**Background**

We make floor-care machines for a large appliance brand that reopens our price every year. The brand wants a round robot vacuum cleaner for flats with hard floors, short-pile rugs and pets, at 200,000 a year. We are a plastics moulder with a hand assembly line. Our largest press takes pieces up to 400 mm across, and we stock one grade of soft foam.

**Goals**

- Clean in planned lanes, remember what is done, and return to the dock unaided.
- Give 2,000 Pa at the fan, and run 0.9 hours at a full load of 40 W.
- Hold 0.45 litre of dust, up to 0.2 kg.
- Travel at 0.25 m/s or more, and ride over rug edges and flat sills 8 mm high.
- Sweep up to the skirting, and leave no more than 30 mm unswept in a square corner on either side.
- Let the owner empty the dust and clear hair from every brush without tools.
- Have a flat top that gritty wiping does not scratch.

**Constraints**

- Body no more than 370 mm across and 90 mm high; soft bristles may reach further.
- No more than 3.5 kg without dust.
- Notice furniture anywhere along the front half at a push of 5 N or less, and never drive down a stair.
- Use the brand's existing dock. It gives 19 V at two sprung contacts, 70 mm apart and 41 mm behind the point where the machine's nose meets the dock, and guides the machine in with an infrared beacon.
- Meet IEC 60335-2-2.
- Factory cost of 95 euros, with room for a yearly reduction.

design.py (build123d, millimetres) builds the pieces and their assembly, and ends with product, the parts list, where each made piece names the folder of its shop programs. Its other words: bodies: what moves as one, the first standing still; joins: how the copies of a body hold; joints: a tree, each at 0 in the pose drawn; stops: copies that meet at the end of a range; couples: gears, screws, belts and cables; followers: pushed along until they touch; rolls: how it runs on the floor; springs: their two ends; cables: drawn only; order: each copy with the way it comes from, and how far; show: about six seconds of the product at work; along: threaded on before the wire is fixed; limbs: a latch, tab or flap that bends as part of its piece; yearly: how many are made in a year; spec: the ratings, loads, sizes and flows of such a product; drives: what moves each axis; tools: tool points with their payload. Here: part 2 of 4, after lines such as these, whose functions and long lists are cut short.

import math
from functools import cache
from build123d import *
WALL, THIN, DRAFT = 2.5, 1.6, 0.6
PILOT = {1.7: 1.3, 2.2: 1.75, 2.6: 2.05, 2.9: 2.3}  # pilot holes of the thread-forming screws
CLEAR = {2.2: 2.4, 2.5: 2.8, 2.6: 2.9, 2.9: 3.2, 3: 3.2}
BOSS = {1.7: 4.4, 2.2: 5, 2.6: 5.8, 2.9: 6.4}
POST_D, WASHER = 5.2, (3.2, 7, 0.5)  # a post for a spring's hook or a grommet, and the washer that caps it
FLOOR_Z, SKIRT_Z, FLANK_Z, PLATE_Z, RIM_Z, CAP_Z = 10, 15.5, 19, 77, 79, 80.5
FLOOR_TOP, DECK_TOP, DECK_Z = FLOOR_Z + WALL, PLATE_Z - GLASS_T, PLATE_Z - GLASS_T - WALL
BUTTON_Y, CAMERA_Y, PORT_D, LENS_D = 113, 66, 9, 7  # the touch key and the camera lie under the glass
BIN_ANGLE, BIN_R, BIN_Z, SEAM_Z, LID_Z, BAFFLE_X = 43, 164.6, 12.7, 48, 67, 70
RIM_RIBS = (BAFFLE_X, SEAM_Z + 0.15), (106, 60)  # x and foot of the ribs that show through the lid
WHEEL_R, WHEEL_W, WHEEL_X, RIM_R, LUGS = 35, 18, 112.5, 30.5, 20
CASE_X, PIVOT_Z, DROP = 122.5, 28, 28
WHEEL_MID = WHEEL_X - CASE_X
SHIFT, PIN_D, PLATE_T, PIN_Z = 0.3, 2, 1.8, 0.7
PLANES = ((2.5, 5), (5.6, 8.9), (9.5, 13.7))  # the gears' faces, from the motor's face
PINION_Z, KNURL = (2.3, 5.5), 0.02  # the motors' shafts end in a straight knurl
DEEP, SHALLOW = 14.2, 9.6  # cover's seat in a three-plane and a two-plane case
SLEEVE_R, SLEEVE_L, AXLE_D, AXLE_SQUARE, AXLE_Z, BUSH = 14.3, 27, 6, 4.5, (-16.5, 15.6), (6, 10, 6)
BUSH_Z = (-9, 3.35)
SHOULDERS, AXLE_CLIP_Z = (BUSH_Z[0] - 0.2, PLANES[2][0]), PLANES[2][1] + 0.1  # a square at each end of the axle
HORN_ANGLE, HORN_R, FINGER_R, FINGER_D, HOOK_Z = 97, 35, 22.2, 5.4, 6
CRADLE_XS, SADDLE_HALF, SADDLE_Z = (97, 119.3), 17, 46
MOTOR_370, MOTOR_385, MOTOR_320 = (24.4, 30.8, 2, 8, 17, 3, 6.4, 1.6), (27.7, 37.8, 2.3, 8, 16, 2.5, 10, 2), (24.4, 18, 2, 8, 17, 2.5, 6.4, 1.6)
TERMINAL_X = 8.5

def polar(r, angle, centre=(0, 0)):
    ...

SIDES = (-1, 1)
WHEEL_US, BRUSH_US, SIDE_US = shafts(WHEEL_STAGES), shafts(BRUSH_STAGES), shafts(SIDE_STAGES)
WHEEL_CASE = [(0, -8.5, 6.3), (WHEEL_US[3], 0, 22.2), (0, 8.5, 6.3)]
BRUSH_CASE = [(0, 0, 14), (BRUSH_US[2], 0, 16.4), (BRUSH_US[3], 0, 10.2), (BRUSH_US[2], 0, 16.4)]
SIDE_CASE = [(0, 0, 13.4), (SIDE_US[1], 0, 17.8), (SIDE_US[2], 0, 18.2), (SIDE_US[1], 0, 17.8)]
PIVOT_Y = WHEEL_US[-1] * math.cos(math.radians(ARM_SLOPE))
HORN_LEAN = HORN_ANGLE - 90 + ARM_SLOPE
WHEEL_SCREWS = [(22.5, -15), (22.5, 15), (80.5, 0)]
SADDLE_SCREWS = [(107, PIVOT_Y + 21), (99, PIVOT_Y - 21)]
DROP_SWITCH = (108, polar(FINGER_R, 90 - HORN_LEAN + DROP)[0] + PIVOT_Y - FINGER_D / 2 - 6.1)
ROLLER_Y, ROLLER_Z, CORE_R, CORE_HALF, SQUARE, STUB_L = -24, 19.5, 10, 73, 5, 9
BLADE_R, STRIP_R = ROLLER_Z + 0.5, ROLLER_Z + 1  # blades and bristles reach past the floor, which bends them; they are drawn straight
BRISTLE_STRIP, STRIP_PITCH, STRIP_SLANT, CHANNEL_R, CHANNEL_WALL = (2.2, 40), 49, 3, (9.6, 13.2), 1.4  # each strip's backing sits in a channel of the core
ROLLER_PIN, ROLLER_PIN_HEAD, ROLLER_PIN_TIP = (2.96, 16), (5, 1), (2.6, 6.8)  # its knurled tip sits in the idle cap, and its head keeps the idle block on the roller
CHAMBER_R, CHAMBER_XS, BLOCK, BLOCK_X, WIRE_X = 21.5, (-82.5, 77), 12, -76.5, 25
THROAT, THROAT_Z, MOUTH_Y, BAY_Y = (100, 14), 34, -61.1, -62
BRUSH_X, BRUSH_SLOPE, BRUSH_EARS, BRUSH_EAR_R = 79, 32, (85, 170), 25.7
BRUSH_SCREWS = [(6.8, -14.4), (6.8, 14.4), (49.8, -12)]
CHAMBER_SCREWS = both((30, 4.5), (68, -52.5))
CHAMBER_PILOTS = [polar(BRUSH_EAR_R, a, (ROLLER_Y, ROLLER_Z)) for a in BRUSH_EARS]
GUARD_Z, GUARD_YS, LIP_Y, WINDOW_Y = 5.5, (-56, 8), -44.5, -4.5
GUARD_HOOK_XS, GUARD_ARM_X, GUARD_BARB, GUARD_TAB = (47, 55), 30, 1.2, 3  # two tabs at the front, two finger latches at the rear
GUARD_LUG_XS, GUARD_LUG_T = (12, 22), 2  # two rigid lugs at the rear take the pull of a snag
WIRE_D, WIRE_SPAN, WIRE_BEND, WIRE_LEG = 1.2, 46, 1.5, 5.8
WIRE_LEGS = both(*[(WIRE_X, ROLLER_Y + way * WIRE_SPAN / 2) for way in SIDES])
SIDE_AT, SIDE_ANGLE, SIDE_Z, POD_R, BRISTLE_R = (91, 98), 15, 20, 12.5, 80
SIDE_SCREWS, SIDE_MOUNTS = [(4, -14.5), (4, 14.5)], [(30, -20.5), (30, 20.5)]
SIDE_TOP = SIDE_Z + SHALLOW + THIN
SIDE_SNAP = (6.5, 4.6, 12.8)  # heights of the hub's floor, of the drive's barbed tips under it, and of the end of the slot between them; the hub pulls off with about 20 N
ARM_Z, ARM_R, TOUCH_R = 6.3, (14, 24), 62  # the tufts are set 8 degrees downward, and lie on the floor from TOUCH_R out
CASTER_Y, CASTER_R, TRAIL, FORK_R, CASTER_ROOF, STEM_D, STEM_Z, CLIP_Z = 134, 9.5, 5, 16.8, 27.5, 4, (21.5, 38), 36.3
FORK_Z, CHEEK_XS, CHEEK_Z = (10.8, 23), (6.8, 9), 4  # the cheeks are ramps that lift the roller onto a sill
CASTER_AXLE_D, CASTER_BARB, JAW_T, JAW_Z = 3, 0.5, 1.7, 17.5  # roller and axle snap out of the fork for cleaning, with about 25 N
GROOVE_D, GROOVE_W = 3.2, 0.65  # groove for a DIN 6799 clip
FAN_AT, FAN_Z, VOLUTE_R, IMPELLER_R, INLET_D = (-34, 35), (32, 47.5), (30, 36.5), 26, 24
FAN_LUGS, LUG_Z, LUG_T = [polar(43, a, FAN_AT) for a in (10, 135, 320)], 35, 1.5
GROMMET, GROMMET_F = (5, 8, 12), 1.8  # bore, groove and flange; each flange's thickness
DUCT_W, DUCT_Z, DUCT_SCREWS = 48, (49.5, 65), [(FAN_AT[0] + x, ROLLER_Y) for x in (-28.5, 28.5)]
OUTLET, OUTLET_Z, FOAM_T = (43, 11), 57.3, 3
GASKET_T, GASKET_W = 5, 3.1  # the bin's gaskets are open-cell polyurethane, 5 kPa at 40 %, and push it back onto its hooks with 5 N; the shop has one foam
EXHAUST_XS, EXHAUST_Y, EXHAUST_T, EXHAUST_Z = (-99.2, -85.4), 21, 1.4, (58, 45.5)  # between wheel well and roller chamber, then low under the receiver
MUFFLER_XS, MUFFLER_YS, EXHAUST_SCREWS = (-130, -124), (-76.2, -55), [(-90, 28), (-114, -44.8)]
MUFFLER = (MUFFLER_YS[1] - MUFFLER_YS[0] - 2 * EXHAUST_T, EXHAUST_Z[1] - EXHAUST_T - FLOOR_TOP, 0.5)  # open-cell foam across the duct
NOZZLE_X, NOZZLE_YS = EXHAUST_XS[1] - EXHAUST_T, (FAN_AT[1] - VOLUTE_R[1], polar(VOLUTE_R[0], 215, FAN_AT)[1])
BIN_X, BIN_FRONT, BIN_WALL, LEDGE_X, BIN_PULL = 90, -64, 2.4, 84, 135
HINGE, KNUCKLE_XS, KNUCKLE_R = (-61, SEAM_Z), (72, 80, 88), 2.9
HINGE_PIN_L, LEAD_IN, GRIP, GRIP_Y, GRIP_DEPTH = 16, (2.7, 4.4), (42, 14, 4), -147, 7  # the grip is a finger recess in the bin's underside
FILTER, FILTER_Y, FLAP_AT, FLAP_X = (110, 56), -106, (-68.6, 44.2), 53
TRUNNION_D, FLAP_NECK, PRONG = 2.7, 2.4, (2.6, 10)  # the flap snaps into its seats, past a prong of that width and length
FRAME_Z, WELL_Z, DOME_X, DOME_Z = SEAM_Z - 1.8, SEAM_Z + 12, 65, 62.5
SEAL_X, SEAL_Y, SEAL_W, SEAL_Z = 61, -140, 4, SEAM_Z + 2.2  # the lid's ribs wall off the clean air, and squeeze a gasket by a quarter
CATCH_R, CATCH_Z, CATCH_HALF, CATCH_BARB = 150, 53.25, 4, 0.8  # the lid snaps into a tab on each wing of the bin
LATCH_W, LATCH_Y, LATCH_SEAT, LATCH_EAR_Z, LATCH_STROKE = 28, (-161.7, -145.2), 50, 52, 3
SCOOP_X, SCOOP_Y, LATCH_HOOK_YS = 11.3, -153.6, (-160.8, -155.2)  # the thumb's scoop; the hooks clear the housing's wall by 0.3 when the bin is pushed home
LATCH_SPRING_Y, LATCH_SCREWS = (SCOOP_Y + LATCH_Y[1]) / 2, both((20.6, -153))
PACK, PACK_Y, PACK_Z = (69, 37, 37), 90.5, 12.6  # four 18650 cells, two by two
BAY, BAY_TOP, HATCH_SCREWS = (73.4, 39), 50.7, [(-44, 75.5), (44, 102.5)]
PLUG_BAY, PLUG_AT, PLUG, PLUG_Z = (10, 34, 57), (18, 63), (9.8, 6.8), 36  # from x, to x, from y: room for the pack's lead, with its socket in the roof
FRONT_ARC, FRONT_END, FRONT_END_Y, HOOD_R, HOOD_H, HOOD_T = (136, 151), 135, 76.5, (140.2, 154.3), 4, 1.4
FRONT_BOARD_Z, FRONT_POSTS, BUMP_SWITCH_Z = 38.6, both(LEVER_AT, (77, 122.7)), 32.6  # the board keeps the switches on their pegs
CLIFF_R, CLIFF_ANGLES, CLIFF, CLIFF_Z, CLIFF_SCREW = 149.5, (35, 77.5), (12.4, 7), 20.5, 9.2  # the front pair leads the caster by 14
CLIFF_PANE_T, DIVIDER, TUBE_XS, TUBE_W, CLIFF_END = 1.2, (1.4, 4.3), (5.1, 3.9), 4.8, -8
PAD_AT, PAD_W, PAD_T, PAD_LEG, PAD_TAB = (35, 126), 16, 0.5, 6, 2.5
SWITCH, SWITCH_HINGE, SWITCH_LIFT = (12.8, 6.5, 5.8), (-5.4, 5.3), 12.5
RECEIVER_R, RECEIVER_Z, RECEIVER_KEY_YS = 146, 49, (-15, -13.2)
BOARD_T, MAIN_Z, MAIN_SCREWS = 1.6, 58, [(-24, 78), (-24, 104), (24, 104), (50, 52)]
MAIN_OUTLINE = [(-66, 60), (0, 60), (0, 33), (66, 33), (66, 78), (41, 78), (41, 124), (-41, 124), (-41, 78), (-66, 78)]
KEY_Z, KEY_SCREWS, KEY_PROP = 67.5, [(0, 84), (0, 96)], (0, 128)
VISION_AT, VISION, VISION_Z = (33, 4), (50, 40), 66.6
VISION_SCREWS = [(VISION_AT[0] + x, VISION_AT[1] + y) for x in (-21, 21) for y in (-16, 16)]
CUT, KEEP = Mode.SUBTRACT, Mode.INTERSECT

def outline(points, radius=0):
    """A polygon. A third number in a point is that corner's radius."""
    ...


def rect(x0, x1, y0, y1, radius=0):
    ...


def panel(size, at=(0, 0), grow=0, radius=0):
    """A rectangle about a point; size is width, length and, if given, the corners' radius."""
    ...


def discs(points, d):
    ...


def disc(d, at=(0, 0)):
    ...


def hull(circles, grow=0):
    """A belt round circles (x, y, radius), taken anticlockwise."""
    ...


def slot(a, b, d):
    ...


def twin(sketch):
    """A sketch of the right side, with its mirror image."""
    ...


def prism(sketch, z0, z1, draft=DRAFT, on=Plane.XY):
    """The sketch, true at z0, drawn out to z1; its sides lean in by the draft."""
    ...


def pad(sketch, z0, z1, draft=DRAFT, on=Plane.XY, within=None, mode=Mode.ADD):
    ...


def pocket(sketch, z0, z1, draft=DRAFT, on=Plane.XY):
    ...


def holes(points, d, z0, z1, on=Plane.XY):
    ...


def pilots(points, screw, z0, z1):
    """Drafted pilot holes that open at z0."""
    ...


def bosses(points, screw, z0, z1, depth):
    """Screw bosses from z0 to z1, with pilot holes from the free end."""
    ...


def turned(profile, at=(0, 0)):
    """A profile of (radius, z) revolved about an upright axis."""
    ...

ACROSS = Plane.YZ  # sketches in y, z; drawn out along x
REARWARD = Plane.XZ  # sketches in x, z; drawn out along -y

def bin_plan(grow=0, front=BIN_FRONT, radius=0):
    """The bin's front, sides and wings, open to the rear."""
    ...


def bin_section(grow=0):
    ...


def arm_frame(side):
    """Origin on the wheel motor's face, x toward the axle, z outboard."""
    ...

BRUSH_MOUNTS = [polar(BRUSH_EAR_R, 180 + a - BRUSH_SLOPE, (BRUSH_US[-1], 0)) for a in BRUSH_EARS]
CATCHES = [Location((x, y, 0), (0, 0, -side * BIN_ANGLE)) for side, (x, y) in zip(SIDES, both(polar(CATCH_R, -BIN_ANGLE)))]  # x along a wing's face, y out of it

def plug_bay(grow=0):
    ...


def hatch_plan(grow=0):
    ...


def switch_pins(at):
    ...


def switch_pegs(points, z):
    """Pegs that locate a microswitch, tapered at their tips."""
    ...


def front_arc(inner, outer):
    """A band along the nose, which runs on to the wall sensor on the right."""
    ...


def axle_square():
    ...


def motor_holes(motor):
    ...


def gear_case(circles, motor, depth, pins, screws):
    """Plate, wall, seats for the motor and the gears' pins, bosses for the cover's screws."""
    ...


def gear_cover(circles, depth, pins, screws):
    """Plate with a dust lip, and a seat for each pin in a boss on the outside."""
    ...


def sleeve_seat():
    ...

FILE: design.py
@cache
def make_left_wheel_case():
    hook, finger, axle = polar(HORN_R, HORN_ANGLE), polar(FINGER_R, HORN_ANGLE), (WHEEL_US[3], 0)
    with BuildPart() as case:
        add(gear_case(WHEEL_CASE, MOTOR_370, DEEP, WHEEL_US[1:3], WHEEL_SCREWS))
        # the sleeve round the motor is the arm's pivot
        pad(hull([(0, 0, SLEEVE_R), (*hook, 4.5)]) - hull(WHEEL_CASE, -1), 0, PLATE_T, 0)
        pad(disc(2 * SLEEVE_R) - disc(MOTOR_370[0] + 0.3), 0, -SLEEVE_L, 0.55)
        # horn for the spring, finger for the stops and the switch
        root = Rot(Z=HORN_ANGLE) * outline([(10, -11), (HORN_R - 5, -5.4), (HORN_R - 5, 5.4), (10, 11)])
        pad(root, PLATE_T, 2 * PLATE_T, within=prism(disc(2 * HORN_R) - hull(WHEEL_CASE, -1), 0, DEEP, 0))  # doubled against the spring's twist
        pad(Rot(Z=HORN_ANGLE) * rect(14, HORN_R - 2, -0.9, 0.9), PLATE_T, HOOK_Z - 1.4)
        pad(disc(POST_D, hook), HOOK_Z + 1.5, PLATE_T, -DRAFT)
        pilots([hook], 2.6, HOOK_Z + 1.5, -0.5)
        pad(disc(FINGER_D, finger), -12, 0, -DRAFT)
        pocket(disc(2.4, finger), -12, -3)
        # boss of the axle's two bushes
        pad(disc(BUSH[1] + 3.6, axle), 0, BUSH_Z[0])
        pad(disc(BUSH[1] + 3.6, axle), PLATE_T, BUSH_Z[1] + BUSH[2])
        pocket(disc(BUSH[1] - 1.2, axle), DEEP, BUSH_Z[0])
        for floor, out in ((BUSH_Z[0] + BUSH[2], -1), (BUSH_Z[1], 1)):  # each seat grips at its floor, and flares to its mouth
            holes([axle], BUSH[1] - 0.04, floor, floor + out * 2.5)
            pocket(disc(BUSH[1] - 0.04, axle), floor + out * 2.5, floor + out * BUSH[2], -4)
    return case.part


def make_right_wheel_case():
    with BuildPart() as case:
        add(make_left_wheel_case().mirror(Plane.XZ))
    return case.part


def make_wheel_cover():
    with BuildPart() as cover:
        add(gear_cover(WHEEL_CASE, DEEP, WHEEL_US[1:3], WHEEL_SCREWS))
        pad(disc(12.4, (WHEEL_US[3], 0)), DEEP + THIN, DEEP + 3.6, 0)  # room for the axle's clip
        holes([(WHEEL_US[3], 0)], 9, DEEP, DEEP + 2)
    return cover.part


@cache
def make_right_saddle():
    x0, x1, y = CRADLE_XS[0], CRADLE_XS[1] + WALL, PIVOT_Y
    reach = [polar(FINGER_R, 90 - HORN_LEAN + turn)[0] + y + way * (FINGER_D / 2 + 0.12) for turn, way in ((0, 1), (DROP, -1))]
    with BuildPart() as saddle:
        pad(rect(x0, x1, y - SADDLE_HALF, y + SADDLE_HALF, 1), PIVOT_Z, SADDLE_Z)
        pocket(rect(x0 + WALL, x1 - WALL, y - 15.1, y + 15.1), PIVOT_Z, SADDLE_Z - 2.2)
        add(arm_frame(1) * sleeve_seat(), mode=CUT)
        for x, ear_y in SADDLE_SCREWS:
            edge = y + math.copysign(15.6, ear_y - y)
            pad(disc(7, (x, ear_y)) + rect(max(x - 3.5, x0 + 1), x + 3.5, *sorted((edge, ear_y))), PIVOT_Z, PIVOT_Z + WALL, 0)
        holes(SADDLE_SCREWS, CLEAR[2.9], PIVOT_Z, PIVOT_Z + WALL)
        pad(rect(116.5, x1 - 0.3, reach[0], reach[0] + 5) + rect(116.5, x1 - 0.3, reach[1] - 5, reach[1]), SADDLE_Z, SADDLE_Z + 6)  # the arm's stops
        peg, switch_screw = switch_pins(DROP_SWITCH)
        switch_pegs([peg], SADDLE_Z)
        pad(disc(BOSS[1.7], switch_screw), SADDLE_Z - 2.2, SADDLE_Z - 6)
        pilots([switch_screw], 1.7, SADDLE_Z, SADDLE_Z - 4.8)
    return saddle.part


def make_left_saddle():
    with BuildPart() as saddle:
        add(make_right_saddle().mirror(Plane.YZ))
    return saddle.part


def make_axle():
    with BuildPart() as axle:
        pad(disc(AXLE_D - 0.04), *AXLE_Z, 0)
        chamfer(axle.edges().filter_by(GeomType.CIRCLE), 0.3)
        for shoulder, end in zip(SHOULDERS, AXLE_Z):
            pocket(disc(AXLE_D + 2) - panel((AXLE_SQUARE, AXLE_SQUARE, 0.5)), shoulder, end, 0)
        pocket(disc(AXLE_D + 2) - disc(GROOVE_D), AXLE_CLIP_Z, AXLE_CLIP_Z + GROOVE_W, 0)
        holes([(0, 0)], 2.5, AXLE_Z[0], AXLE_Z[0] + 5)
        holes([(0, 0)], 2.05, AXLE_Z[0], AXLE_Z[0] + 7)
    return axle.part


@cache
def make_wheel_hub():
    z0, z1, web = WHEEL_MID - WHEEL_W / 2, WHEEL_MID + WHEEL_W / 2, AXLE_Z[0] - 0.2
    with BuildPart() as hub:
        add(turned([(3.8, web), (3.9, z0), (RIM_R - 0.2, z0), (RIM_R - 0.1, WHEEL_MID - 1), (RIM_R + 1, WHEEL_MID - 1), (RIM_R + 1, WHEEL_MID + 1), (RIM_R - 0.1, WHEEL_MID + 1), (RIM_R - 0.2, z1),
                    (RIM_R - 2.2, z1), (RIM_R - 2.5, z0 + 2.4), (5.8, z0 + 2.4), (5.6, SHOULDERS[0]), (0, SHOULDERS[0]), (0, web)]))
        for k in range(6):
            pad(Rot(Z=60 * k) * rect(5, RIM_R - 2, -0.8, 0.8), z0 + 2.4, SHOULDERS[0] - 1.5)
        pocket(axle_square(), SHOULDERS[0], web, 0)
    return hub.part


@cache
def make_tyre():
    z0, z1, groove = WHEEL_MID - WHEEL_W / 2, WHEEL_MID + WHEEL_W / 2, rect(WHEEL_R - 1.8, WHEEL_R + 2, -1.9, 1.9)
    with BuildPart() as tyre:
        add(turned([(RIM_R - 0.2, z0), (WHEEL_R - 0.15, z0, 1), (WHEEL_R, WHEEL_MID), (WHEEL_R - 0.15, z1, 1), (RIM_R - 0.2, z1),
                    (RIM_R - 0.1, WHEEL_MID + 1), (RIM_R + 1, WHEEL_MID + 1), (RIM_R + 1, WHEEL_MID - 1), (RIM_R - 0.1, WHEEL_MID - 1)]))
        for way, edge in ((-1, z0), (1, z1)):  # two staggered rows of tread blocks
            grooves = Sketch() + [Rot(Z=(k + way / 4) * 360 / LUGS) * groove for k in range(LUGS)]
            pocket(grooves, edge, WHEEL_MID + way * 1.2, 1)
    return tyre.part


def make_brush_case():
    axis = (BRUSH_US[3], 0)
    with BuildPart() as case:
        add(gear_case(BRUSH_CASE, MOTOR_385, SHALLOW, BRUSH_US[1:3], BRUSH_SCREWS))
        ears = hull([(*axis, 8), (*BRUSH_MOUNTS[0], 3.4), (*BRUSH_MOUNTS[1], 3.4)])
        pad(ears - hull(BRUSH_CASE, -1), 0, PLATE_T, 0)
        holes(BRUSH_MOUNTS, CLEAR[2.6], 0, PLATE_T)
        pad(disc(13.2, axis), 0, -2.2, 0)
        holes([axis], 10.2, -3, PLATE_T)
    return case.part


def make_brush_cover():
    with BuildPart() as cover:
        add(gear_cover(BRUSH_CASE, SHALLOW, BRUSH_US[1:3], BRUSH_SCREWS))
        pad(disc(7.4, (BRUSH_US[3], 0)), SHALLOW - 0.4, SHALLOW + 4, 0.55)
        holes([(BRUSH_US[3], 0)], 4.2, SHALLOW - 1, SHALLOW + 2.8)
    return cover.part


def make_side_case():
    with BuildPart() as case:
        add(gear_case(SIDE_CASE, MOTOR_320, SHALLOW, SIDE_US[1:2], SIDE_SCREWS))
        pad(discs(SIDE_MOUNTS, 6.4), 0, SHALLOW)
        pocket(discs(SIDE_MOUNTS, CLEAR[2.6]), 0, SHALLOW, -DRAFT)
    return case.part


def make_side_cover():
    axis = (SIDE_US[2], 0)
    with BuildPart() as cover:
        add(gear_cover(SIDE_CASE, SHALLOW, SIDE_US[1:2], SIDE_SCREWS))
        pad(slot(*SIDE_MOUNTS, 6.4), SHALLOW, SHALLOW + THIN, 0)
        holes(SIDE_MOUNTS, CLEAR[2.6], SHALLOW, SHALLOW + THIN)
        pad(disc(10.7, axis), PLANES[1][1] - 0.1, 16.2)
        pocket(disc(7.15, axis), 16.2, 0, -0.55)
    return cover.part


def make_side_brush_hub():
    """On the floor under its axis, its arms along x."""
    top, floor = SIDE_TOP - 16.4, SIDE_SNAP[0]
    with BuildPart() as hub:
        add(turned([(0, floor), (8.7, floor), (8.75, 4), (10.4, 4), (10.5, ARM_Z), (10.4, 8.5, 1.5), (5, 8.5), (4.9, top), (0, top)]))
        pocket(panel((SQUARE, SQUARE, 0.6), grow=0.06), top, floor - 1)
        for side in SIDES:
            pad(disc(4.6, (0, ARM_Z)), side * 9.2, side * ARM_R[1], 0, ACROSS)
            pocket(disc(2.6, (0, ARM_Z)), side * (ARM_R[0] - 2), side * ARM_R[1], -DRAFT, ACROSS)
    return hub.part


# ======== Roller brush
def throat_core():
    return prism(panel((*THROAT, 1), (0, THROAT_Z - 0.2)), -MOUTH_Y, -ROLLER_Y, DRAFT, REARWARD)


def chamber_section(r, foot):
    lean = r - (ROLLER_Z - FLOOR_TOP) * foot
    return (disc(2 * r, (ROLLER_Y, ROLLER_Z)) & rect(-90, 90, ROLLER_Z, 90)) + outline([(ROLLER_Y - r, ROLLER_Z), (ROLLER_Y - lean, FLOOR_TOP), (ROLLER_Y + lean, FLOOR_TOP), (ROLLER_Y + r, ROLLER_Z)])


@cache
def make_brush_chamber():
    (x0, x1), r = CHAMBER_XS, CHAMBER_R + 2.2
    plan_of = lambda a, b, grow: rect(a, b, ROLLER_Y - 40 - grow, ROLLER_Y + 40 + grow)
    outside = prism(plan_of(x0 - 2.3, BRUSH_X, 0), ROLLER_Z, 60) + prism(plan_of(x0 - 2.3, BRUSH_X, 0), ROLLER_Z, FLOOR_TOP)
    with BuildPart() as chamber:
        pad(chamber_section(r, 0.012), -100, 100, 0, ACROSS, within=outside)
        # throat to the bin, housing of the idle block
        throat = rect(-THROAT[0] / 2 - 2.2, THROAT[0] / 2 + 2.2, MOUTH_Y, ROLLER_Y)
        pad(throat, THROAT_Z - THROAT[1] / 2 - 2.4, ROLLER_Z + r - 0.3)
        under = THROAT_Z - THROAT[1] / 2 - 2.3
        pad(outline([(ROLLER_Y - r, ROLLER_Z), (ROLLER_Y - r - 0.08, under), (ROLLER_Y - r + 2, under)]), -THROAT[0] / 2 - 2.2, THROAT[0] / 2 + 2.2, 0, ACROSS)
        pad(panel((17, BLOCK + 4.8), (-88.7, ROLLER_Y)), FLOOR_TOP, ROLLER_Z + BLOCK / 2 + 2.2)
        # bosses for the gear case and the duct, ears for the chassis
        for y, z in CHAMBER_PILOTS:
            foot = outline([(y - 3, z), (y - 3.1, ROLLER_Z), (y + 5, ROLLER_Z), (y + 3, z)])
            pad(disc(6, (y, z)) + foot, BRUSH_X - 8, 100, 0, ACROSS, within=prism(rect(BRUSH_X - 8, BRUSH_X, -70, 20), ROLLER_Z, 60))
        bosses(DUCT_SCREWS, 2.6, ROLLER_Z + CHAMBER_R, DUCT_Z[0], 6.7)
        for x, y in CHAMBER_SCREWS:
            pad(slot((x, y), (x, ROLLER_Y), 6.6), ROLLER_Z, ROLLER_Z + 2, 0)
        holes(CHAMBER_SCREWS, CLEAR[2.6], ROLLER_Z, ROLLER_Z + 2)
        # the roller's room, open below
        pad(chamber_section(CHAMBER_R, -0.012), -100, 100, 0, ACROSS, within=prism(plan_of(x0, x1, 0), FLOOR_TOP, 60), mode=CUT)
        pocket(rect(-95, x0 + 1, ROLLER_Y - BLOCK / 2 - 0.25, ROLLER_Y + BLOCK / 2 + 0.25), FLOOR_TOP, ROLLER_Z + BLOCK / 2 + 0.1)
        pocket(chamber_section(6.75, -0.012), x1 - 1, BRUSH_X + 1, 0, ACROSS)
        add(throat_core(), mode=CUT)
        holes(CHAMBER_PILOTS, PILOT[2.6], BRUSH_X + 1, BRUSH_X - 6.8, ACROSS)
    return chamber.part


def core_bore(side):
    """The room in one half of the roller's core, with a keyway at its mouth."""
    bore = turned([(0, 1), (7.35, 1), (7.95, CORE_HALF - 6), (8, CORE_HALF - 6), (8, CORE_HALF), (0, CORE_HALF)]) + prism(rect(-1.5, 1.5, 0, CORE_R), CORE_HALF, CORE_HALF - 2.5, 0)
    return bore if side > 0 else Rot(Y=180) * bore


def strip_plan(grow=0):
    """A row of three bristle strips, seen from outside."""
    return Sketch() + [Rot(Z=STRIP_SLANT) * panel(BRISTLE_STRIP, (0, STRIP_PITCH * k), grow) for k in (-1, 0, 1)]


def make_roller_core():
    """Along z, about its middle, with a row of channels on each side."""
    floor, rim = CHANNEL_R
    with BuildPart() as core:
        Cylinder(CORE_R, 2 * CORE_HALF)
        for row in (ACROSS, ACROSS.rotated((0, 0, 180))):
            pad(strip_plan(CHANNEL_WALL), rim, CORE_R - 3, -DRAFT, row)
            pocket(strip_plan(0.05), floor, rim, -DRAFT, row)
        add([core_bore(side) for side in SIDES], mode=CUT)
    return core.part


def make_roller_blades():
    """Two chevron blades on feet, joined by hoops where the guard's wires pass."""
    half, skin = CORE_HALF - 3, CORE_R + 1.3
    chevron = outline([(-4.8, -half), (-3.2, -half), (4.8, 0), (-3.2, half), (-4.8, half), (3.2, 0)])
    with BuildPart() as blades:
        pad(disc(2 * skin) & rect(-6.5, 6.5, -20, 20), -half, half, 0)
        for way in SIDES:
            pad(chevron if way > 0 else chevron.mirror(Plane.YZ), way * 8, way * 21, DRAFT, REARWARD, within=prism(disc(2 * BLADE_R), -half, half, 0))
        for z in (-WIRE_X, WIRE_X):
            pocket(disc(50), z - 2, z + 2, 0)
            pad(disc(2 * skin), z - 2, z + 2, 0)
        holes([(0, 0)], 2 * CORE_R, -half, half)
    return blades.part


def roller_cap():
    """Plug, key and flange; z outward from the roller's middle."""
    with BuildPart() as cap:
        add(turned([(0, CORE_HALF), (6.2, CORE_HALF), (6.3, CORE_HALF - 5.5), (7.6, CORE_HALF - 5.5), (7.9, CORE_HALF - 5), (7.95, CORE_HALF), (12, CORE_HALF), (12, CORE_HALF + 2), (0, CORE_HALF + 2)]))
        pad(rect(-1.4, 1.4, 7, CORE_R - 0.3), CORE_HALF, CORE_HALF - 2.3, 0)
    return cap.part


def make_drive_cap():
    with BuildPart() as cap:
        add(roller_cap())
        pad(panel((SQUARE, SQUARE, 0.6)), CORE_HALF + 2, CORE_HALF + STUB_L)
        chamfer(cap.edges().group_by(Axis.Z)[-1], 0.4)
        pocket(disc(2.2), CORE_HALF, CORE_HALF + 7)
    return cap.part


def make_idle_cap():
    with BuildPart() as cap:
        add(roller_cap())
        pad(disc(7), CORE_HALF + 2, CORE_HALF + 3.3)
        pad(disc(6.4), CORE_HALF, CORE_HALF - 5)
        holes([(0, 0)], ROLLER_PIN_TIP[0] - 0.03, CORE_HALF - 3.5, CORE_HALF + 4)
    return cap.part


def roller_pin_profile():
    (d, length), (head, high), (tip, long) = ROLLER_PIN, ROLLER_PIN_HEAD, ROLLER_PIN_TIP
    return [(0, 0), (tip / 2 - 0.3, 0), (tip / 2, 0.5), (tip / 2, long), (d / 2, long + 0.4), (d / 2, length), (head / 2, length), (head / 2, length + high - 0.3), (head / 2 - 0.3, length + high), (0, length + high)]


def make_roller_pin():
    """Its tip at the origin."""
    with BuildPart() as pin:
        add(turned(roller_pin_profile()))
    return pin.part


def make_idle_block():
    with BuildPart() as block:
        pad(panel((BLOCK, BLOCK, 1.5)), 0, 12)
        holes([(0, 0)], 5.96, 0, 6)
        holes([(0, 0)], 3.6, 6, 8)
        pocket(panel((7.4, 7.4, 1)), 12, 8)
    return block.part


def make_guard():
    top, ledge = GUARD_Z + 2, FLOOR_TOP + 0.1
    window = rect(-CORE_HALF - 3, CORE_HALF + 3, LIP_Y, WINDOW_Y)
    (rear, front), (hook0, hook1) = GUARD_YS, GUARD_HOOK_XS
    frame = rect(-98, BRUSH_X + 17, rear, front, 5)
    with BuildPart() as guard:
        pad(frame, FLOOR_Z, FLOOR_Z - 1.3, 0)
        pad(frame, FLOOR_Z - 1.3, GUARD_Z, 25)
        pocket(rect(-95.5, BRUSH_X + 14.5, rear + WALL, front - WALL, 3), FLOOR_Z, top, 20)
        pad(rect(-CORE_HALF - 4.8, CORE_HALF + 4.8, LIP_Y - 1.8, WINDOW_Y + 1.8), top, FLOOR_Z, 0)
        pocket(window, GUARD_Z, FLOOR_Z, -DRAFT)
        # the rib carries the idle block, the tab keeps the roller in its socket
        pad(rect(BLOCK_X - 14, BLOCK_X - 2, ROLLER_Y - 1, ROLLER_Y + 1), top, ROLLER_Z - BLOCK / 2 - 0.05)
        pad(rect(BLOCK_X - 14.6, BLOCK_X - 12.2, ROLLER_Y - 1.4, ROLLER_Y + 3), top, ROLLER_Z + 3)
        # two lengths of the rear rim are slotted free: a finger pushes each forward, until the slot closes
        pocket(twin(rect(GUARD_ARM_X, hook1 + 1.4, rear + 2.8, rear + 4.8) + rect(hook1, hook1 + 1.4, rear - 1, rear + 4.8)), GUARD_Z, FLOOR_Z, 0)
        latch = [(rear + 1.8, FLOOR_Z), (rear, FLOOR_Z), (rear + 0.03, ledge), (rear - GUARD_BARB - 0.1, ledge), (rear - GUARD_BARB - 0.1, ledge + 0.6), (rear + 0.4, ledge + 3.6), (rear + 1.7, ledge + 3.6)]
        tab = [(front - 2.2, FLOOR_Z), (front, FLOOR_Z), (front - 0.03, ledge), (front + GUARD_TAB, ledge), (front + GUARD_TAB, ledge + 1.2), (front + 0.5, ledge + 2), (front - 2.1, ledge + 2)]
        for side in SIDES:
            pad(outline(latch) + outline(tab), side * (hook0 - 1), side * (hook1 + 1), 0, ACROSS, within=prism(twin(rect(hook0, hook1, rear - 5, front + 5)), FLOOR_Z, 20))
        pad(twin(rect(*GUARD_LUG_XS, rear, rear + GUARD_LUG_T)), FLOOR_Z, FLOOR_TOP, 3)
        pad(discs(WIRE_LEGS, 4), top, FLOOR_Z, 0)
        holes(WIRE_LEGS, WIRE_D + 0.05, GUARD_Z, FLOOR_Z)
    return guard.part


def make_guard_wire():
    """A staple along y, its legs up."""
    with BuildPart() as wire:
        with BuildLine() as path:
            FilletPolyline(*[(0, way * WIRE_SPAN / 2, z) for way, z in ((-1, WIRE_LEG), (-1, 0), (1, 0), (1, WIRE_LEG))], radius=WIRE_BEND)
        with BuildSketch(Plane((0, -WIRE_SPAN / 2, WIRE_LEG))):
            Circle(WIRE_D / 2)
        sweep(path=path.line)
    return wire.part


def die_cut(sketch, thickness):
    with BuildPart() as piece:
        extrude(sketch, thickness, dir=(0, 0, 1))
    return piece.part


def make_floor_lip():
    notches = twin(rect(WIRE_X - 1.5, WIRE_X + 1.5, 0, GUARD_Z + 0.3))
    return die_cut(rect(-CORE_HALF - 2.5, CORE_HALF + 2.5, 0.5, FLOOR_Z - 0.2) - notches, 1.5)


def make_felt_washer():
    return die_cut(disc(14) - disc(7.4), 1)


# ======== Caster
def axle_seat():
    """A seat in each cheek, open below. The axle bears on the solid side; the other is a barbed jaw, freed by two slits."""
    r, low = PIN_D / 2 + 0.01, CHEEK_Z - 1
    way_in = outline([(-r, CASTER_R), (r - CASTER_BARB, CASTER_R), (r - CASTER_BARB, CASTER_R - 1.4), (r + 0.3, CASTER_R - 3.4), (r + 0.3, low), (-r - 0.3, low), (-r, CASTER_R - 3.4)])
    slits = rect(r - 0.6, r + 0.4, CASTER_R + 0.3, JAW_Z) + rect(r + 0.4 + JAW_T, r + 1.5 + JAW_T, low, JAW_Z)
    return Pos(-TRAIL, 0) * (disc(2 * r, (0, CASTER_R)) + way_in + slits)


def skirt_notch():
    """An opening in the skirt beside each end of the axle."""
    return rect(-TRAIL - 2.5, 0.5, CHEEK_Z - 1, JAW_Z + 0.5)


def make_caster_fork():
    """On the floor under its swivel."""
    low, top = FORK_Z
    with BuildPart() as fork:
        add(turned([(FORK_R - 1.7, low), (FORK_R, low), (FORK_R - 0.3, top, 3), (4, top), (3.95, CASTER_ROOF), (0, CASTER_ROOF), (0, top - 2.6), (3.5, top - 2.6), (3.6, top - 2), (FORK_R - 2, top - 2, 1.2)]))
        ramps = outline([(-14.4, top), (-14.4, low), (-9, CHEEK_Z), (4.5, CHEEK_Z), (14.4, low), (14.4, top)])
        pad(twin(rect(*CHEEK_XS, -16, 16)), top - 2, CHEEK_Z, within=turned([(0, 0), (FORK_R - 1, 0), (FORK_R - 1, top), (0, top)]) & prism(ramps, -20, 20, 0, ACROSS))
        holes([(0, 0)], STEM_D - 0.05, STEM_Z[0], CASTER_ROOF)
        pocket(axle_seat(), -10, 10, 0, ACROSS)
        for side in SIDES:
            pocket(skirt_notch(), side * 10, side * 20, 0, ACROSS)
    return fork.part


def make_caster_roller():
    bore = CASTER_AXLE_D / 2 + 0.1
    with BuildPart() as roller:
        with BuildSketch(Plane.XZ):
            with BuildLine():
                ThreePointArc((8.3, -6.5), (CASTER_R, 0), (8.3, 6.5))
                Polyline((8.3, 6.5), (6.7, 6.5), (6.6, 1), (3.4, 1), (3.3, 6.6), (bore, 6.6), (bore, -6.6), (3.3, -6.6), (3.4, -1), (6.6, -1), (6.7, -6.5), (8.3, -6.5))
            make_face()
        revolve(axis=Axis.Z)
    return roller.part


def caster_pin_profile():
    inner, outer = CHEEK_XS
    half = [(CASTER_AXLE_D / 2, inner - 0.3), (PIN_D / 2, inner), (PIN_D / 2, outer - 0.2), (PIN_D / 2 - 0.2, outer), (0, outer)]
    return [(r, -z) for r, z in half[::-1]] + half


def make_caster_pin():
    """Its shoulders keep it between the cheeks."""
    with BuildPart() as pin:
        add(turned(caster_pin_profile()))
    return pin.part


def make_caster_stem():
    with BuildPart() as stem:
        pad(disc(STEM_D), *STEM_Z, 0)
        chamfer(stem.edges().filter_by(GeomType.CIRCLE), 0.3)
        pocket(disc(6) - disc(GROOVE_D), CLIP_Z, CLIP_Z + GROOVE_W, 0)
    return stem.part


# ======== Air duct and bin
def duct_core():
    nose = disc(DUCT_W - 5, FAN_AT) + rect(FAN_AT[0] - 30, FAN_AT[0] + 30, MOUTH_Y - 1, FAN_AT[1])
    return prism(panel((*OUTLET, 1), (FAN_AT[0], OUTLET_Z), 0.4), -MOUTH_Y, -FAN_AT[1] - 30, 0.55, REARWARD) & prism(nose, 40, 70, 0)


def make_duct():
    x, y = FAN_AT
    with BuildPart() as duct:
        pad(disc(DUCT_W, FAN_AT) + rect(x - DUCT_W / 2, x + DUCT_W / 2, MOUTH_Y, y), *DUCT_Z)
        pad(slot(*DUCT_SCREWS, 7), DUCT_Z[0], DUCT_Z[0] + 2, 0)
        holes(DUCT_SCREWS, CLEAR[2.6], *DUCT_Z)
        add(duct_core(), mode=CUT)
        holes([FAN_AT], INLET_D + 1, DUCT_Z[0], OUTLET_Z)
    return duct.part


def exhaust_plan(inset=0):
    """From the fan's nozzle rearward beside the wheel well, then out between the posts to the left flank."""
    (west, east), (x0, x1), (y0, y1) = EXHAUST_XS, MUFFLER_XS, MUFFLER_YS
    with BuildSketch() as sketch:
        add(outline([(east, EXHAUST_Y), (west, EXHAUST_Y), (west, -42), (-118, y1), (-170, y1), (-170, -120), (x0, -120), (x0, y0), (x1, y0), (-97, -57.8), (east, -57.8)]))
        if inset:
            offset(amount=-inset, kind=Kind.INTERSECTION)
    return sketch.sketch

def make_exhaust_duct():
    """A hood that stands on the chassis' floor; its mouth lies against the vents."""
    high, low = EXHAUST_Z
    under_roof = lambda t: prism(outline([(40, 0), (40, high - t), (-46 + t / 3, high - t), (-64 + t / 3, low - t), (-130, low - t), (-130, 0)]), -180, -70, 0, ACROSS)
    in_flank = turned([(0, FLOOR_TOP), (154.6, FLOOR_TOP), (161.9, 17.3), (162, ROLLER_Z), (161.3, high), (0, high)])
    with BuildPart() as duct:
        pad(exhaust_plan(), ROLLER_Z, high + 1, within=under_roof(0))
        pad(exhaust_plan(), ROLLER_Z, FLOOR_TOP)
        for (x, y), root in zip(EXHAUST_SCREWS, ((-92, EXHAUST_Y - 3), (-109.5, -51.3))):
            pad(slot((x, y), root, 6.6), ROLLER_Z, ROLLER_Z + 2, 0)
        pad(exhaust_plan(EXHAUST_T), FLOOR_TOP, high, 0.55, within=under_roof(EXHAUST_T), mode=CUT)
        add(in_flank, mode=KEEP)
        holes(EXHAUST_SCREWS, CLEAR[2.6], ROLLER_Z, ROLLER_Z + 2)
        # notches for the fan's nozzle and the idle block's housing
        pocket(rect(NOZZLE_X - 2, NOZZLE_X + 4, NOZZLE_YS[0] - 0.3, NOZZLE_YS[1] + 0.3), FAN_Z[1] + 0.4, FLOOR_TOP, -DRAFT)
        pocket(panel((8, BLOCK + 5.2), (NOZZLE_X, ROLLER_Y)), ROLLER_Z + BLOCK / 2 + 2.5, FLOOR_TOP, -DRAFT)
    return duct.part


def make_exhaust_foam():
    return die_cut(panel(MUFFLER), FOAM_T)


def make_throat_gasket():
    return die_cut(panel((*THROAT, 1), grow=GASKET_W - 0.2) - panel((*THROAT, 1), grow=-0.2), GASKET_T)


def make_duct_gasket():
    return die_cut(panel((*OUTLET, 1), grow=GASKET_W) - panel((*OUTLET, 1)), GASKET_T)


def seal_plan(grow):
    """Round the clean air: along the lid's ribs and its front wall."""
    return rect(-SEAL_X - grow, SEAL_X + grow, SEAL_Y - grow, BIN_FRONT - 0.1 - SEAL_W / 2 + grow, 3 + grow)


def make_lid_gasket():
    return die_cut(seal_plan(SEAL_W / 2) - seal_plan(-SEAL_W / 2), FOAM_T)


def make_battery_pad():
    return die_cut(panel((50, 16, 2)), 1.5)


def make_fan_gasket():
    return die_cut(disc(INLET_D + 12) - disc(INLET_D + 1), FOAM_T)


def knuckle(root_z):
    y, z = HINGE
    return disc(2 * KNUCKLE_R, HINGE) + outline([(y, z), (BIN_FRONT - 1, z), (BIN_FRONT - 1, root_z), polar(KNUCKLE_R, math.copysign(35, root_z - z), HINGE)])


def bin_inlet():
    return prism(panel((*THROAT, 1), (0, THROAT_Z - 0.2)), -BIN_FRONT - 1, -BIN_FRONT + 3, 0, REARWARD)


def lid_outlet():
    return prism(panel((*OUTLET, 1), (FAN_AT[0], OUTLET_Z)), -BIN_FRONT - 1, -BIN_FRONT + 3, 0, REARWARD)


def lead_in(z, way):
    """The chamfer along the bin's front edge at z, which finds the bay."""
    high, long = LEAD_IN
    return prism(outline([(BIN_FRONT + 1, z + way * high), (BIN_FRONT + 1, z - way), (BIN_FRONT - long, z - way)]), -BIN_X - 1, BIN_X + 1, 0, ACROSS)


def flap_seat():
    """A necked seat for a trunnion; the slit under it lets the rear prong spring."""
    half = [(0.6, -PRONG[1]), (0.7, 0), (FLAP_NECK / 2, 0), (FLAP_NECK / 2, 1.3), (FLAP_NECK / 2 + 0.4, FRAME_Z - FLAP_AT[1] + 0.1)]
    return Pos(*FLAP_AT) * (disc(TRUNNION_D + 0.2) + outline(half + [(-y, z) for y, z in half[::-1]]))


def catch_window(side):
    """The window in a wing's tab, drawn sideways with the hinge's slide."""
    y = polar(CATCH_R, -BIN_ANGLE)[1]
    return prism(rect(y - 5.4, y + 2.6, CATCH_Z - 3.2, CATCH_Z), side * 95, side * 150, 0, ACROSS)


@cache
def make_bin():
    room = prism(bin_section(-BIN_WALL), SEAM_Z, BIN_Z + 2.2)
    in_wall = prism(bin_section(-1.5), SEAM_Z, BIN_Z + 1)
    chamfered = lambda inset: turned([(0, BIN_Z + inset), (160 - inset / 2, BIN_Z + inset), (170 - inset / 2, BIN_Z + inset + 6), (170, 60), (0, 60)])
    with BuildPart() as tub:
        pad(bin_section(), SEAM_Z, BIN_Z, within=chamfered(0))
        add(room & chamfered(2.2), mode=CUT)
        add(lead_in(BIN_Z, 1), mode=CUT)
        pad(panel(GRIP, (0, GRIP_Y), 2.2), BIN_Z + 2, BIN_Z + GRIP_DEPTH + 2.2)
        pocket(panel(GRIP, (0, GRIP_Y)), BIN_Z, BIN_Z + GRIP_DEPTH)
        pocket(bin_section(-1.2), FRAME_Z, SEAM_Z, 0)  # rebate for the filter frame
        pad(twin(rect(BAFFLE_X - 0.9, BAFFLE_X + 0.9, -170, -138)), BIN_Z + 2, FRAME_Z, within=in_wall)
        pad(twin(rect(FLAP_X, FLAP_X + 2.2, FLAP_AT[0] - PRONG[0], BIN_FRONT - 1)), BIN_Z + 2, FRAME_Z, within=in_wall)
        pocket(flap_seat(), -FLAP_X - 3, FLAP_X + 3, 0, ACROSS)
        add(bin_inlet(), mode=CUT)
        for side, catch in zip(SIDES, CATCHES):
            pad(catch * rect(-9, 9, -2, -0.05), FRAME_Z, CATCH_Z + 2.2)
            add(catch * prism(outline([(-2.3, CATCH_Z + 0.7), (-1, CATCH_Z + 2.4), (-2.3, CATCH_Z + 2.4)]), -10, 10, 0, ACROSS), mode=CUT)  # lead-in for the barb
            add(catch_window(side), mode=CUT)
        for side in SIDES:
            pad(knuckle(SEAM_Z - 7), side * (KNUCKLE_XS[1] + 0.15), side * KNUCKLE_XS[2], 0, ACROSS)
        holes([HINGE], PIN_D + 0.02, -BIN_X, BIN_X, ACROSS)
    return tub.part


@cache
def make_bin_lid():
    (y0, y1), ceiling = LATCH_Y, LID_Z - 2.2
    in_wall = prism(bin_section(-1.5), SEAM_Z, LID_Z - 1)
    with BuildPart() as lid:
        pad(bin_section(), SEAM_Z, LID_Z)
        pocket(bin_section(-BIN_WALL + 0.2), SEAM_Z, ceiling)
        add([lid_outlet(), lead_in(LID_Z, -1)], mode=CUT)
        # ribs on the gasket, and stubs that keep the filter down
        pad(rect(-SEAL_X - 0.9, SEAL_X + 0.9, SEAL_Y - 0.9, BIN_FRONT - 1) - rect(0.9 - SEAL_X, SEAL_X - 0.9, SEAL_Y + 0.9, 0), ceiling, SEAL_Z)
        pocket(rect(-SEAL_X - SEAL_W / 2, SEAL_X + SEAL_W / 2, BIN_FRONT - 3, BIN_FRONT + 1), SEAL_Z, SEAM_Z, 0)
        for way in SIDES:
            y = FILTER_Y + way * 20
            pad(twin(rect(FILTER[0] / 2 - 4, SEAL_X, y - 0.8, y + 0.8)), ceiling, WELL_Z + 0.1)
        for x, foot in RIM_RIBS:  # ribs inside the rear wall; the long ones keep the filter frame down
            pad(twin(rect(x - 0.8, x + 0.8, -170, -100)) & (disc(2 * BIN_R - 3) - disc(2 * BIN_R - 9.6)), ceiling, foot)
        # in each wing, an arm hangs from the top, with a square-backed barb; pressing the two arms inward opens the lid
        face, tip = -2.15, CATCH_BARB - 2
        arm = outline([(face - 1.55, ceiling), (face - 1.45, CATCH_Z - 3.9), (face - 0.7, CATCH_Z - 3.9), (tip, CATCH_Z - 0.7), (tip, CATCH_Z - 0.1), (face, CATCH_Z - 0.1), (face - 0.1, ceiling)])
        for catch in CATCHES:
            pocket(catch * rect(-9.4, 9.4, -2.7, 1), SEAM_Z, ceiling, -DRAFT)
            pocket(catch * rect(-9.6, 9.6, face - 0.1, 1), ceiling, LID_Z, 0)
            add(catch * (prism(arm, -CATCH_HALF - 1, CATCH_HALF + 1, 0, ACROSS) & prism(rect(-CATCH_HALF, CATCH_HALF, -6, 1), ceiling, SEAM_Z)))
        # the latch's pocket, walled off from the clean air
        pad(rect(-LATCH_W / 2 - 2, LATCH_W / 2 + 2, -170, y1 + 1.9), ceiling, LATCH_SEAT, within=in_wall)
        pad(twin(rect(LATCH_W / 2, LATCH_SCREWS[1][0], LATCH_SCREWS[1][1] - 0.8, LATCH_SCREWS[1][1] + 0.8)), ceiling, LATCH_EAR_Z)
        bosses(LATCH_SCREWS, 2.2, ceiling, LATCH_EAR_Z, 7)
        pocket(rect(-LATCH_W / 2 - 0.25, LATCH_W / 2 + 0.25, y0 - 0.25, y1 + 0.25), ceiling, SEAM_Z, -DRAFT)
        pocket(rect(-SCOOP_X, SCOOP_X, -170, y0), SEAM_Z, ceiling)
        pocket(twin(rect(SCOOP_X - 0.1, LATCH_W / 2 + 0.15, LATCH_HOOK_YS[0] - 0.2, LATCH_HOOK_YS[1] + 0.2)), ceiling, LID_Z, 0)
        for side in SIDES:
            pad(knuckle(SEAM_Z + 7), side * KNUCKLE_XS[0], side * (KNUCKLE_XS[1] - 0.15), 0, ACROSS)
        holes([HINGE], PIN_D + 0.2, -BIN_X, BIN_X, ACROSS)
    return lid.part


def make_bin_latch():
    """A scoop for the thumb, with a hook on each of its cheeks and the spring's room in front."""
    (y0, y1), (back, toe), low, top = LATCH_Y, LATCH_HOOK_YS, LATCH_SEAT + LATCH_STROKE, LID_Z - 2.2
    ledge = rect(0.4 - SCOOP_X, SCOOP_X - 0.4, -170, y0 + 1) & disc(2 * BIN_R - 0.4)
    with BuildPart() as latch:
        pad(rect(-LATCH_W / 2, LATCH_W / 2, y0, y1), low, top)
        pocket(rect(-SCOOP_X, SCOOP_X, -170, SCOOP_Y), low + 1.8, top, -DRAFT)
        pocket(rect(-LATCH_W / 2 + 2, LATCH_W / 2 - 2, SCOOP_Y + 1.4, y1 - 1.4), low, top - 2)
        pad(ledge, low, low + 1.8, 0)
        pad(ledge - disc(2 * BIN_R - 3.2), low + 1.8, low + 2.8, 0)  # the thumb draws the bin by this lip
        hook = outline([(back, top), (back + 0.06, LID_Z + 2.8), (back + 0.8, LID_Z + 2.8), (toe - 0.05, LID_Z + 0.2), (toe, top)])
        pad(hook, -LATCH_W, LATCH_W, 0, ACROSS, within=prism(twin(rect(SCOOP_X + 0.15, LATCH_W / 2 - 0.15, -170, -150)), top, 75))
        pad(disc(3.4, (0, LATCH_SPRING_Y)), top - 2, top - 4.5, 0)
    return latch.part


def make_latch_cover():
    """Its ears are raised, so that the screws' heads clear the filter frame."""
    (y0, y1), low, inside = LATCH_Y, LATCH_SEAT - 1.7, disc(2 * (BIN_R - BIN_WALL - 0.1))
    (x, y), riser = LATCH_SCREWS[1], LATCH_W / 2 + 2.2
    with BuildPart() as cover:
        pad(rect(-riser - 1.6, riser + 1.6, -170, y1 + 1.9, 1) & inside, low, LATCH_SEAT, 0)
        pad(rect(0.3 - SCOOP_X, SCOOP_X - 0.3, -170, y0 + 2) & disc(2 * BIN_R - 0.2), low, LATCH_SEAT, 0)
        pad(twin(rect(riser, riser + 1.6, y - 4, y + 4)), LATCH_SEAT, LATCH_EAR_Z, 0)
        pad(twin(rect(riser, x + 3.6, y - 4, y + 4)), LATCH_EAR_Z - 1.8, LATCH_EAR_Z, 0)
        pad(disc(3.4, (0, LATCH_SPRING_Y)), LATCH_SEAT, LATCH_SEAT + 2.5, 0)
        holes(LATCH_SCREWS, CLEAR[2.2], low, LATCH_EAR_Z)
    return cover.part


def make_filter_frame():
    at = (0, FILTER_Y)
    with BuildPart() as frame:
        pad(bin_section(-1.35) - [catch * rect(-9.3, 9.3, -2.2, 1) for catch in CATCHES], FRAME_Z, SEAM_Z, 0)
        pad(panel((*FILTER, 2), at, 1.8), SEAM_Z, WELL_Z)
        pocket(panel((*FILTER, 2), at), SEAM_Z, WELL_Z, -DRAFT)
        # a dome at each side adds to the dust's room, and is the grip
        dome = lambda inset: bin_plan(-5.6 - inset) & disc(2 * (BIN_R - 5.6 - inset)) & twin(rect(DOME_X + inset, 170, -170, 0))
        pad(dome(0), SEAM_Z, DOME_Z)
        pocket(dome(THIN), FRAME_Z, DOME_Z - THIN)
        cell = ((FILTER[0] - 12) / 4, (FILTER[1] - 8) / 2, 1)
        for i in range(4):
            for way in SIDES:
                pocket(panel(cell, ((i - 1.5) * (cell[0] + 2), FILTER_Y + way * (cell[1] / 2 + 1))), FRAME_Z, SEAM_Z, 0)
    return frame.part


def make_filter_foam():
    return die_cut(panel((*FILTER, 2)), FOAM_T)


def make_bin_flap():
    """About its trunnions."""
    with BuildPart() as flap:
        pad(rect(0.6, 1.9, -20, 0) + rect(0, 1, -1.5, 0), -FLAP_X + 0.5, FLAP_X - 0.5, 0, ACROSS)
        pad(disc(TRUNNION_D), -FLAP_X - 2.5, FLAP_X + 2.5, 0, ACROSS)
    return flap.part


# ======== Battery hatch, pads, cliff housings and boards
def make_battery_hatch():
    with BuildPart() as hatch:
        pad(hatch_plan(), FLOOR_Z, 14.2)
        pocket(panel((*BAY, 1.5), (0, PACK_Y)) + plug_bay(), 14.2, PACK_Z, 0)
        holes(HATCH_SCREWS, 5.4, FLOOR_Z, PACK_Z)
        holes(HATCH_SCREWS, CLEAR[2.6], FLOOR_Z, 14.2)
    return hatch.part


def charging_pad(folded):
    """Under the floor, z = 0 at its face; two legs pass through the floor and are folded over it."""
    x, top = PAD_W / 2 - PAD_T / 2, WALL + 1.5 * PAD_T
    bend = 1.5 * PAD_T
    tail = [(x, top), (x + PAD_TAB, top)] if folded else [(x, top + PAD_TAB - bend * (2 - math.pi / 2))]
    path = [*[(-a, z) for a, z in tail[::-1]], (-x, PAD_T / 2), (x, PAD_T / 2), *tail]
    with BuildPart() as piece:
        with BuildSketch(REARWARD):
            with BuildLine():
                FilletPolyline(*path, radius=bend)
            trace(line_width=PAD_T)
        extrude(amount=PAD_LEG / 2, both=True)
        pad(panel((PAD_W - 3.5, PAD_W, 1.5)), 0, PAD_T, 0)
    return piece.part


def make_charging_pad():
    return charging_pad(True)


def make_cliff_housing():
    """Opaque. The emitter's and the receiver's tubes lean together, so that their sight lines cross on the floor; the divider runs on through the window."""
    foot, (thick, long) = FLOOR_TOP + CLIFF_PANE_T, DIVIDER
    tube = outline([(thick / 2 - 0.08, CLIFF_Z), (TUBE_XS[0], CLIFF_Z), (TUBE_XS[1], foot), (thick / 2, foot)])
    with BuildPart() as housing:
        pad(panel((*CLIFF, 1)), CLIFF_Z, foot)
        pad(twin(tube), -5, 5, 0, REARWARD, within=prism(panel((20, TUBE_W)), CLIFF_Z, foot), mode=CUT)
        pad(panel(DIVIDER), foot, FLOOR_Z + 0.5)
        pad(disc(thick - 0.2), CLIFF_Z, CLIFF_Z + 1.4, 0)  # peg that clocks the board
    return housing.part


def make_cliff_window():
    with BuildPart() as window:
        pad(panel((*CLIFF, 1)) - panel(DIVIDER, grow=0.1), FLOOR_TOP, FLOOR_TOP + CLIFF_PANE_T, 0)
    return window.part


def bare_board(sketch, screws=(), d=2.4):
    with BuildPart() as board:
        extrude(sketch, BOARD_T, dir=(0, 0, 1))
        if screws:
            holes(screws, d, 0, BOARD_T)
    return board.part


def make_main_board():
    return bare_board(outline(MAIN_OUTLINE, 2), MAIN_SCREWS)


def make_vision_board():
    return bare_board(panel((*VISION, 2), VISION_AT), VISION_SCREWS)


def make_button_board():
    return bare_board(rect(-10, 10, KEY_SCREWS[0][1] - 4, KEY_PROP[1] + 4, 2), [*KEY_SCREWS, KEY_PROP])


def make_front_board():
    return bare_board(front_arc(*FRONT_ARC) + rect(-24, 24, 126, 143, 2), FRONT_POSTS)


def make_cliff_board():
    return bare_board(rect(CLIFF_END, CLIFF_SCREW + 3.6, -4.2, 4.2, 1) - disc(DIVIDER[0] - 0.1), [(CLIFF_SCREW, 0)])


def make_receiver_board():
    return bare_board(rect(-7, 7, RECEIVER_KEY_YS[0], 12, 2) - rect(-0.8, 0.8, -20, RECEIVER_KEY_YS[1], 0.5), [(0, 0)], CLEAR[2.6])


def make_encoder_board():
    return bare_board(disc(23) - disc(7.4), [(side * TERMINAL_X, 0) for side in SIDES], 2.4)


# ======== Bought parts
def motor_can(motor, tail=0):
    d, length, shaft, _, _, thread, boss, high = motor
    with BuildPart() as can:
        pad(disc(d), 0, 2.5 - length, 0)
        fillet(can.edges().group_by(Axis.Z)[-1], 0.9)
        pad(disc(d - 1), 2.5 - length, -length, 0)
        pad(disc(boss), 0, high, 0)
        pad(disc(6.4), -length, -length - 1.5, 0)
        for side in SIDES:
            pad(panel((0.4, 2), (side * TERMINAL_X, 0)), -length, -length - 3, 0)
        holes([(0, 0)], shaft + 0.04, high, -length - 2 if tail else -4)
        holes(motor_holes(motor), thread, 0, -3)
    return can.part


def rod(d, z0, z1):
    with BuildPart() as pin:
        pad(disc(d), z0, z1, 0)
        chamfer(pin.edges().filter_by(GeomType.CIRCLE), 0.2)
    return pin.part


def make_hinge_pin():
    """Its knurl, at the outer end, bites in the bin's knuckle."""
    with BuildPart() as pin:
        add(rod(PIN_D, -HINGE_PIN_L / 2, HINGE_PIN_L / 2))
        pad(disc(PIN_D + 0.1), HINGE_PIN_L / 2 - 4, HINGE_PIN_L / 2 - 0.2, 0)
    return pin.part


def motor_shaft(motor, tail=-3.5):
    d, length = motor[2:4]
    with BuildPart() as shaft:
        add(rod(d, tail, length))
        pad(disc(d + KNURL), *PINION_Z, 0)
    return shaft.part


def tube(bore, d, length):
    with BuildPart() as ring:
        pad(disc(d) - disc(bore), 0, length, 0)
    return ring.part


def screw(d, length, tapping=True):
    head, high = (round(1.9 * d, 1), 0.83 * d) if tapping else {2.5: (5, 2.1), 3: (5.6, 2.4)}[d]
    tip = [(0.1 * d, -length), (d / 2, 0.8 * d - length)] if tapping else [(0.38 * d, -length), (d / 2, 0.3 - length)]
    with BuildPart() as part:
        add(turned([(0, -length), *tip, (d / 2, 0), (head / 2, 0), (head / 2, 0.55 * high), (head / 3, high), (0, high)]))
        pocket(panel((d, 0.2 * d)) + panel((0.2 * d, d)), high, 0.4 * high, 0)
    return part.part


def make_bush(bore, d, length):
    with BuildPart() as bush:
        add(tube(bore, d, length))
        chamfer(bush.edges().filter_by(GeomType.CIRCLE), 0.3)
    return bush.part


def make_battery_connector():
    """The socket's flange under z = 0, its ears over the panel; the pack's plug is in it."""
    with BuildPart() as connector:
        pad(panel(PLUG), -15, 9, 0)
        pad(panel(PLUG, grow=1.2), -1, 0, 0)
        pad(twin(outline([(PLUG[0] / 2 - 0.1, THIN + 0.05), (PLUG[0] / 2 + 0.8, THIN + 0.05), (PLUG[0] / 2 - 0.1, 7)])), -1.8, 1.8, 0, REARWARD)
        pad(panel((3.4, 1.6), (0, PLUG[1] / 2 + 0.7)), -14, -6, 0)  # the plug's latch
    return connector.part


def make_e_clip():
    with BuildPart() as clip:
        pad(disc(7) - disc(GROOVE_D) - outline([(0, -1.3), (4, -1.8), (4, 1.8), (0, 1.3)]), 0, 0.6, 0)
    return clip.part


def volute(grow=0):
    """The fan's scroll, growing clockwise to an outlet that points left."""
    r0, r1 = VOLUTE_R[0] + grow, VOLUTE_R[1] + grow
    spiral = [polar(r0 + (r1 - r0) * k / 10, 215 - 30.5 * k) for k in range(11)]
    mouth, tongue = NOZZLE_X - FAN_AT[0] + grow, NOZZLE_YS[1] - FAN_AT[1] + grow
    with BuildSketch() as sketch:
        with BuildLine():
            Spline(*spiral)
            Polyline(spiral[-1], (mouth, -r1), (mouth, tongue), *[(spiral[0][0] - grow, tongue)] * bool(grow), spiral[0])
        make_face()
    return sketch.sketch


def make_fan_housing():
    low, top = FAN_Z
    lugs = [(x - FAN_AT[0], y - FAN_AT[1]) for x, y in FAN_LUGS]
    with BuildPart() as fan:
        pad(volute(), low, top, 0)
        for lug in lugs:
            pad(hull([(0, 0, 12), (*lug, 6.2)]), LUG_Z, LUG_Z + LUG_T, 0)
        holes(lugs, GROMMET[1], low, top)
        pocket(volute(-1.5), low + 1.5, top - 1.5, 0)
        holes([(0, 0)], INLET_D, top - 2, top)
        pad(disc(34), low, low - 11, 0)  # motor and driver
        holes([(0, 0)], 3.1, low - 8, low + 2)
    return fan.part


def make_fan_impeller():
    low, top = FAN_Z[0] + 2.5, FAN_Z[1] - 2.5
    blade = outline([polar(11, 0), polar(18, 22), polar(IMPELLER_R, 40), polar(IMPELLER_R, 42), polar(18, 25.5), polar(11, 5)])
    with BuildPart() as impeller:
        add(turned([(0, low - 10), (1.5, low - 10), (1.5, low), (IMPELLER_R, low), (IMPELLER_R, low + 1.2), (8, low + 1.2), (2, low + 6), (0, low + 6)]))
        pad(Sketch() + [Rot(Z=40 * k) * blade for k in range(9)], low + 1, top - 1, 0)
        pad(disc(2 * IMPELLER_R) - disc(INLET_D), top - 1.2, top, 0)
    return impeller.part


def make_grommet():
    """The panel's upper face at z = 0."""
    (bore, groove, flange), top, foot = [d / 2 for d in GROMMET], GROMMET_F, -LUG_T - GROMMET_F
    with BuildPart() as grommet:
        add(turned([(bore, foot, 0.36), (flange, foot, 0.72), (flange, -LUG_T, 0.72), (groove, -LUG_T), (groove, 0), (flange, 0, 0.72), (flange, top, 0.72), (bore, top, 0.36)]))
    return grommet.part


def make_battery_pack():
    """Four 18650 cells in a sleeve, along x."""
    length, width, height = PACK
    with BuildPart() as pack:
        pad(panel((width, height, 9), (0, height / 2)), -length / 2, length / 2, 0, ACROSS)
    return pack.part


def make_camera():
    with BuildPart() as camera:
        pad(panel((8.5, 8.5)), 0, 4.4, 0)
        pad(disc(LENS_D), 4.4, 7.6, 0)
        holes([(0, 0)], 3, 7.2, 7.6)
    return camera.part


def make_pleated_filter():
    count, high = 18, 8.4
    step = (FILTER[0] - 3) / count
    fold = [(1.5 - FILTER[0] / 2 + k * step / 2, 0.2 + (k % 2) * (high - 1.4)) for k in range(2 * count + 1)]
    with BuildPart() as pleats:
        pad(panel((*FILTER, 2), grow=0.2) - panel(FILTER, grow=-1.6), 0, high, 0)  # its card frame is a push fit
        pad(outline(fold + [(x, z + 1) for x, z in fold[::-1]]), 1.5 - FILTER[1] / 2, FILTER[1] / 2 - 1.5, 0, REARWARD)
    return pleats.part


def make_bristle_strip():
    """A row of bristles on its backing, along z, standing out along x."""
    with BuildPart() as strip:
        pad(panel(BRISTLE_STRIP), CHANNEL_R[0], STRIP_R, 0, ACROSS)
    return strip.part


def make_bristle_tuft():
    """As the floor bends it."""
    with BuildPart() as tuft:
        for x, z, wide, high in ((ARM_R[1] + 0.5, ARM_Z, 1.28, 1.28), (TOUCH_R, 0.8, 5.2, 0.8), (BRISTLE_R, 0.6, 7, 0.6)):
            with BuildSketch(ACROSS.offset(x)):
                with Locations((0, z)):
                    Ellipse(wide, high)
        loft(ruled=True)
        pad(disc(2.56, (0, ARM_Z)), ARM_R[0] - 1.5, ARM_R[1] + 0.5, 0, ACROSS)
    return tuft.part


def make_switch_case():
    """On its broad side, the origin between its holes, the lever at +y."""
    length, high, thick = SWITCH
    with BuildPart() as case:
        pad(rect(-length / 2, length / 2, -1.5, high - 1.5, 0.4), 0, thick, 0)
        holes(switch_pins((0, 0)), 2, 0, thick)
        pocket(panel((2.5, 2.8), (-1.5, high - 2.9)), thick / 2 - 0.85, thick / 2 + 0.85, 0)
        pad(disc(2, SWITCH_HINGE), 0, thick, 0)
        holes([SWITCH_HINGE], 2.2, thick / 2 - 1.7, thick / 2 + 1.7)
        holes([SWITCH_HINGE], 1.3, 0.5, thick - 0.5)
        for x in (-5.08, 0, 5.08):
            pad(rect(x - 0.25, x + 0.25, -5, -1.5), thick / 2 - 0.6, thick / 2 + 0.6, 0)
    return case.part
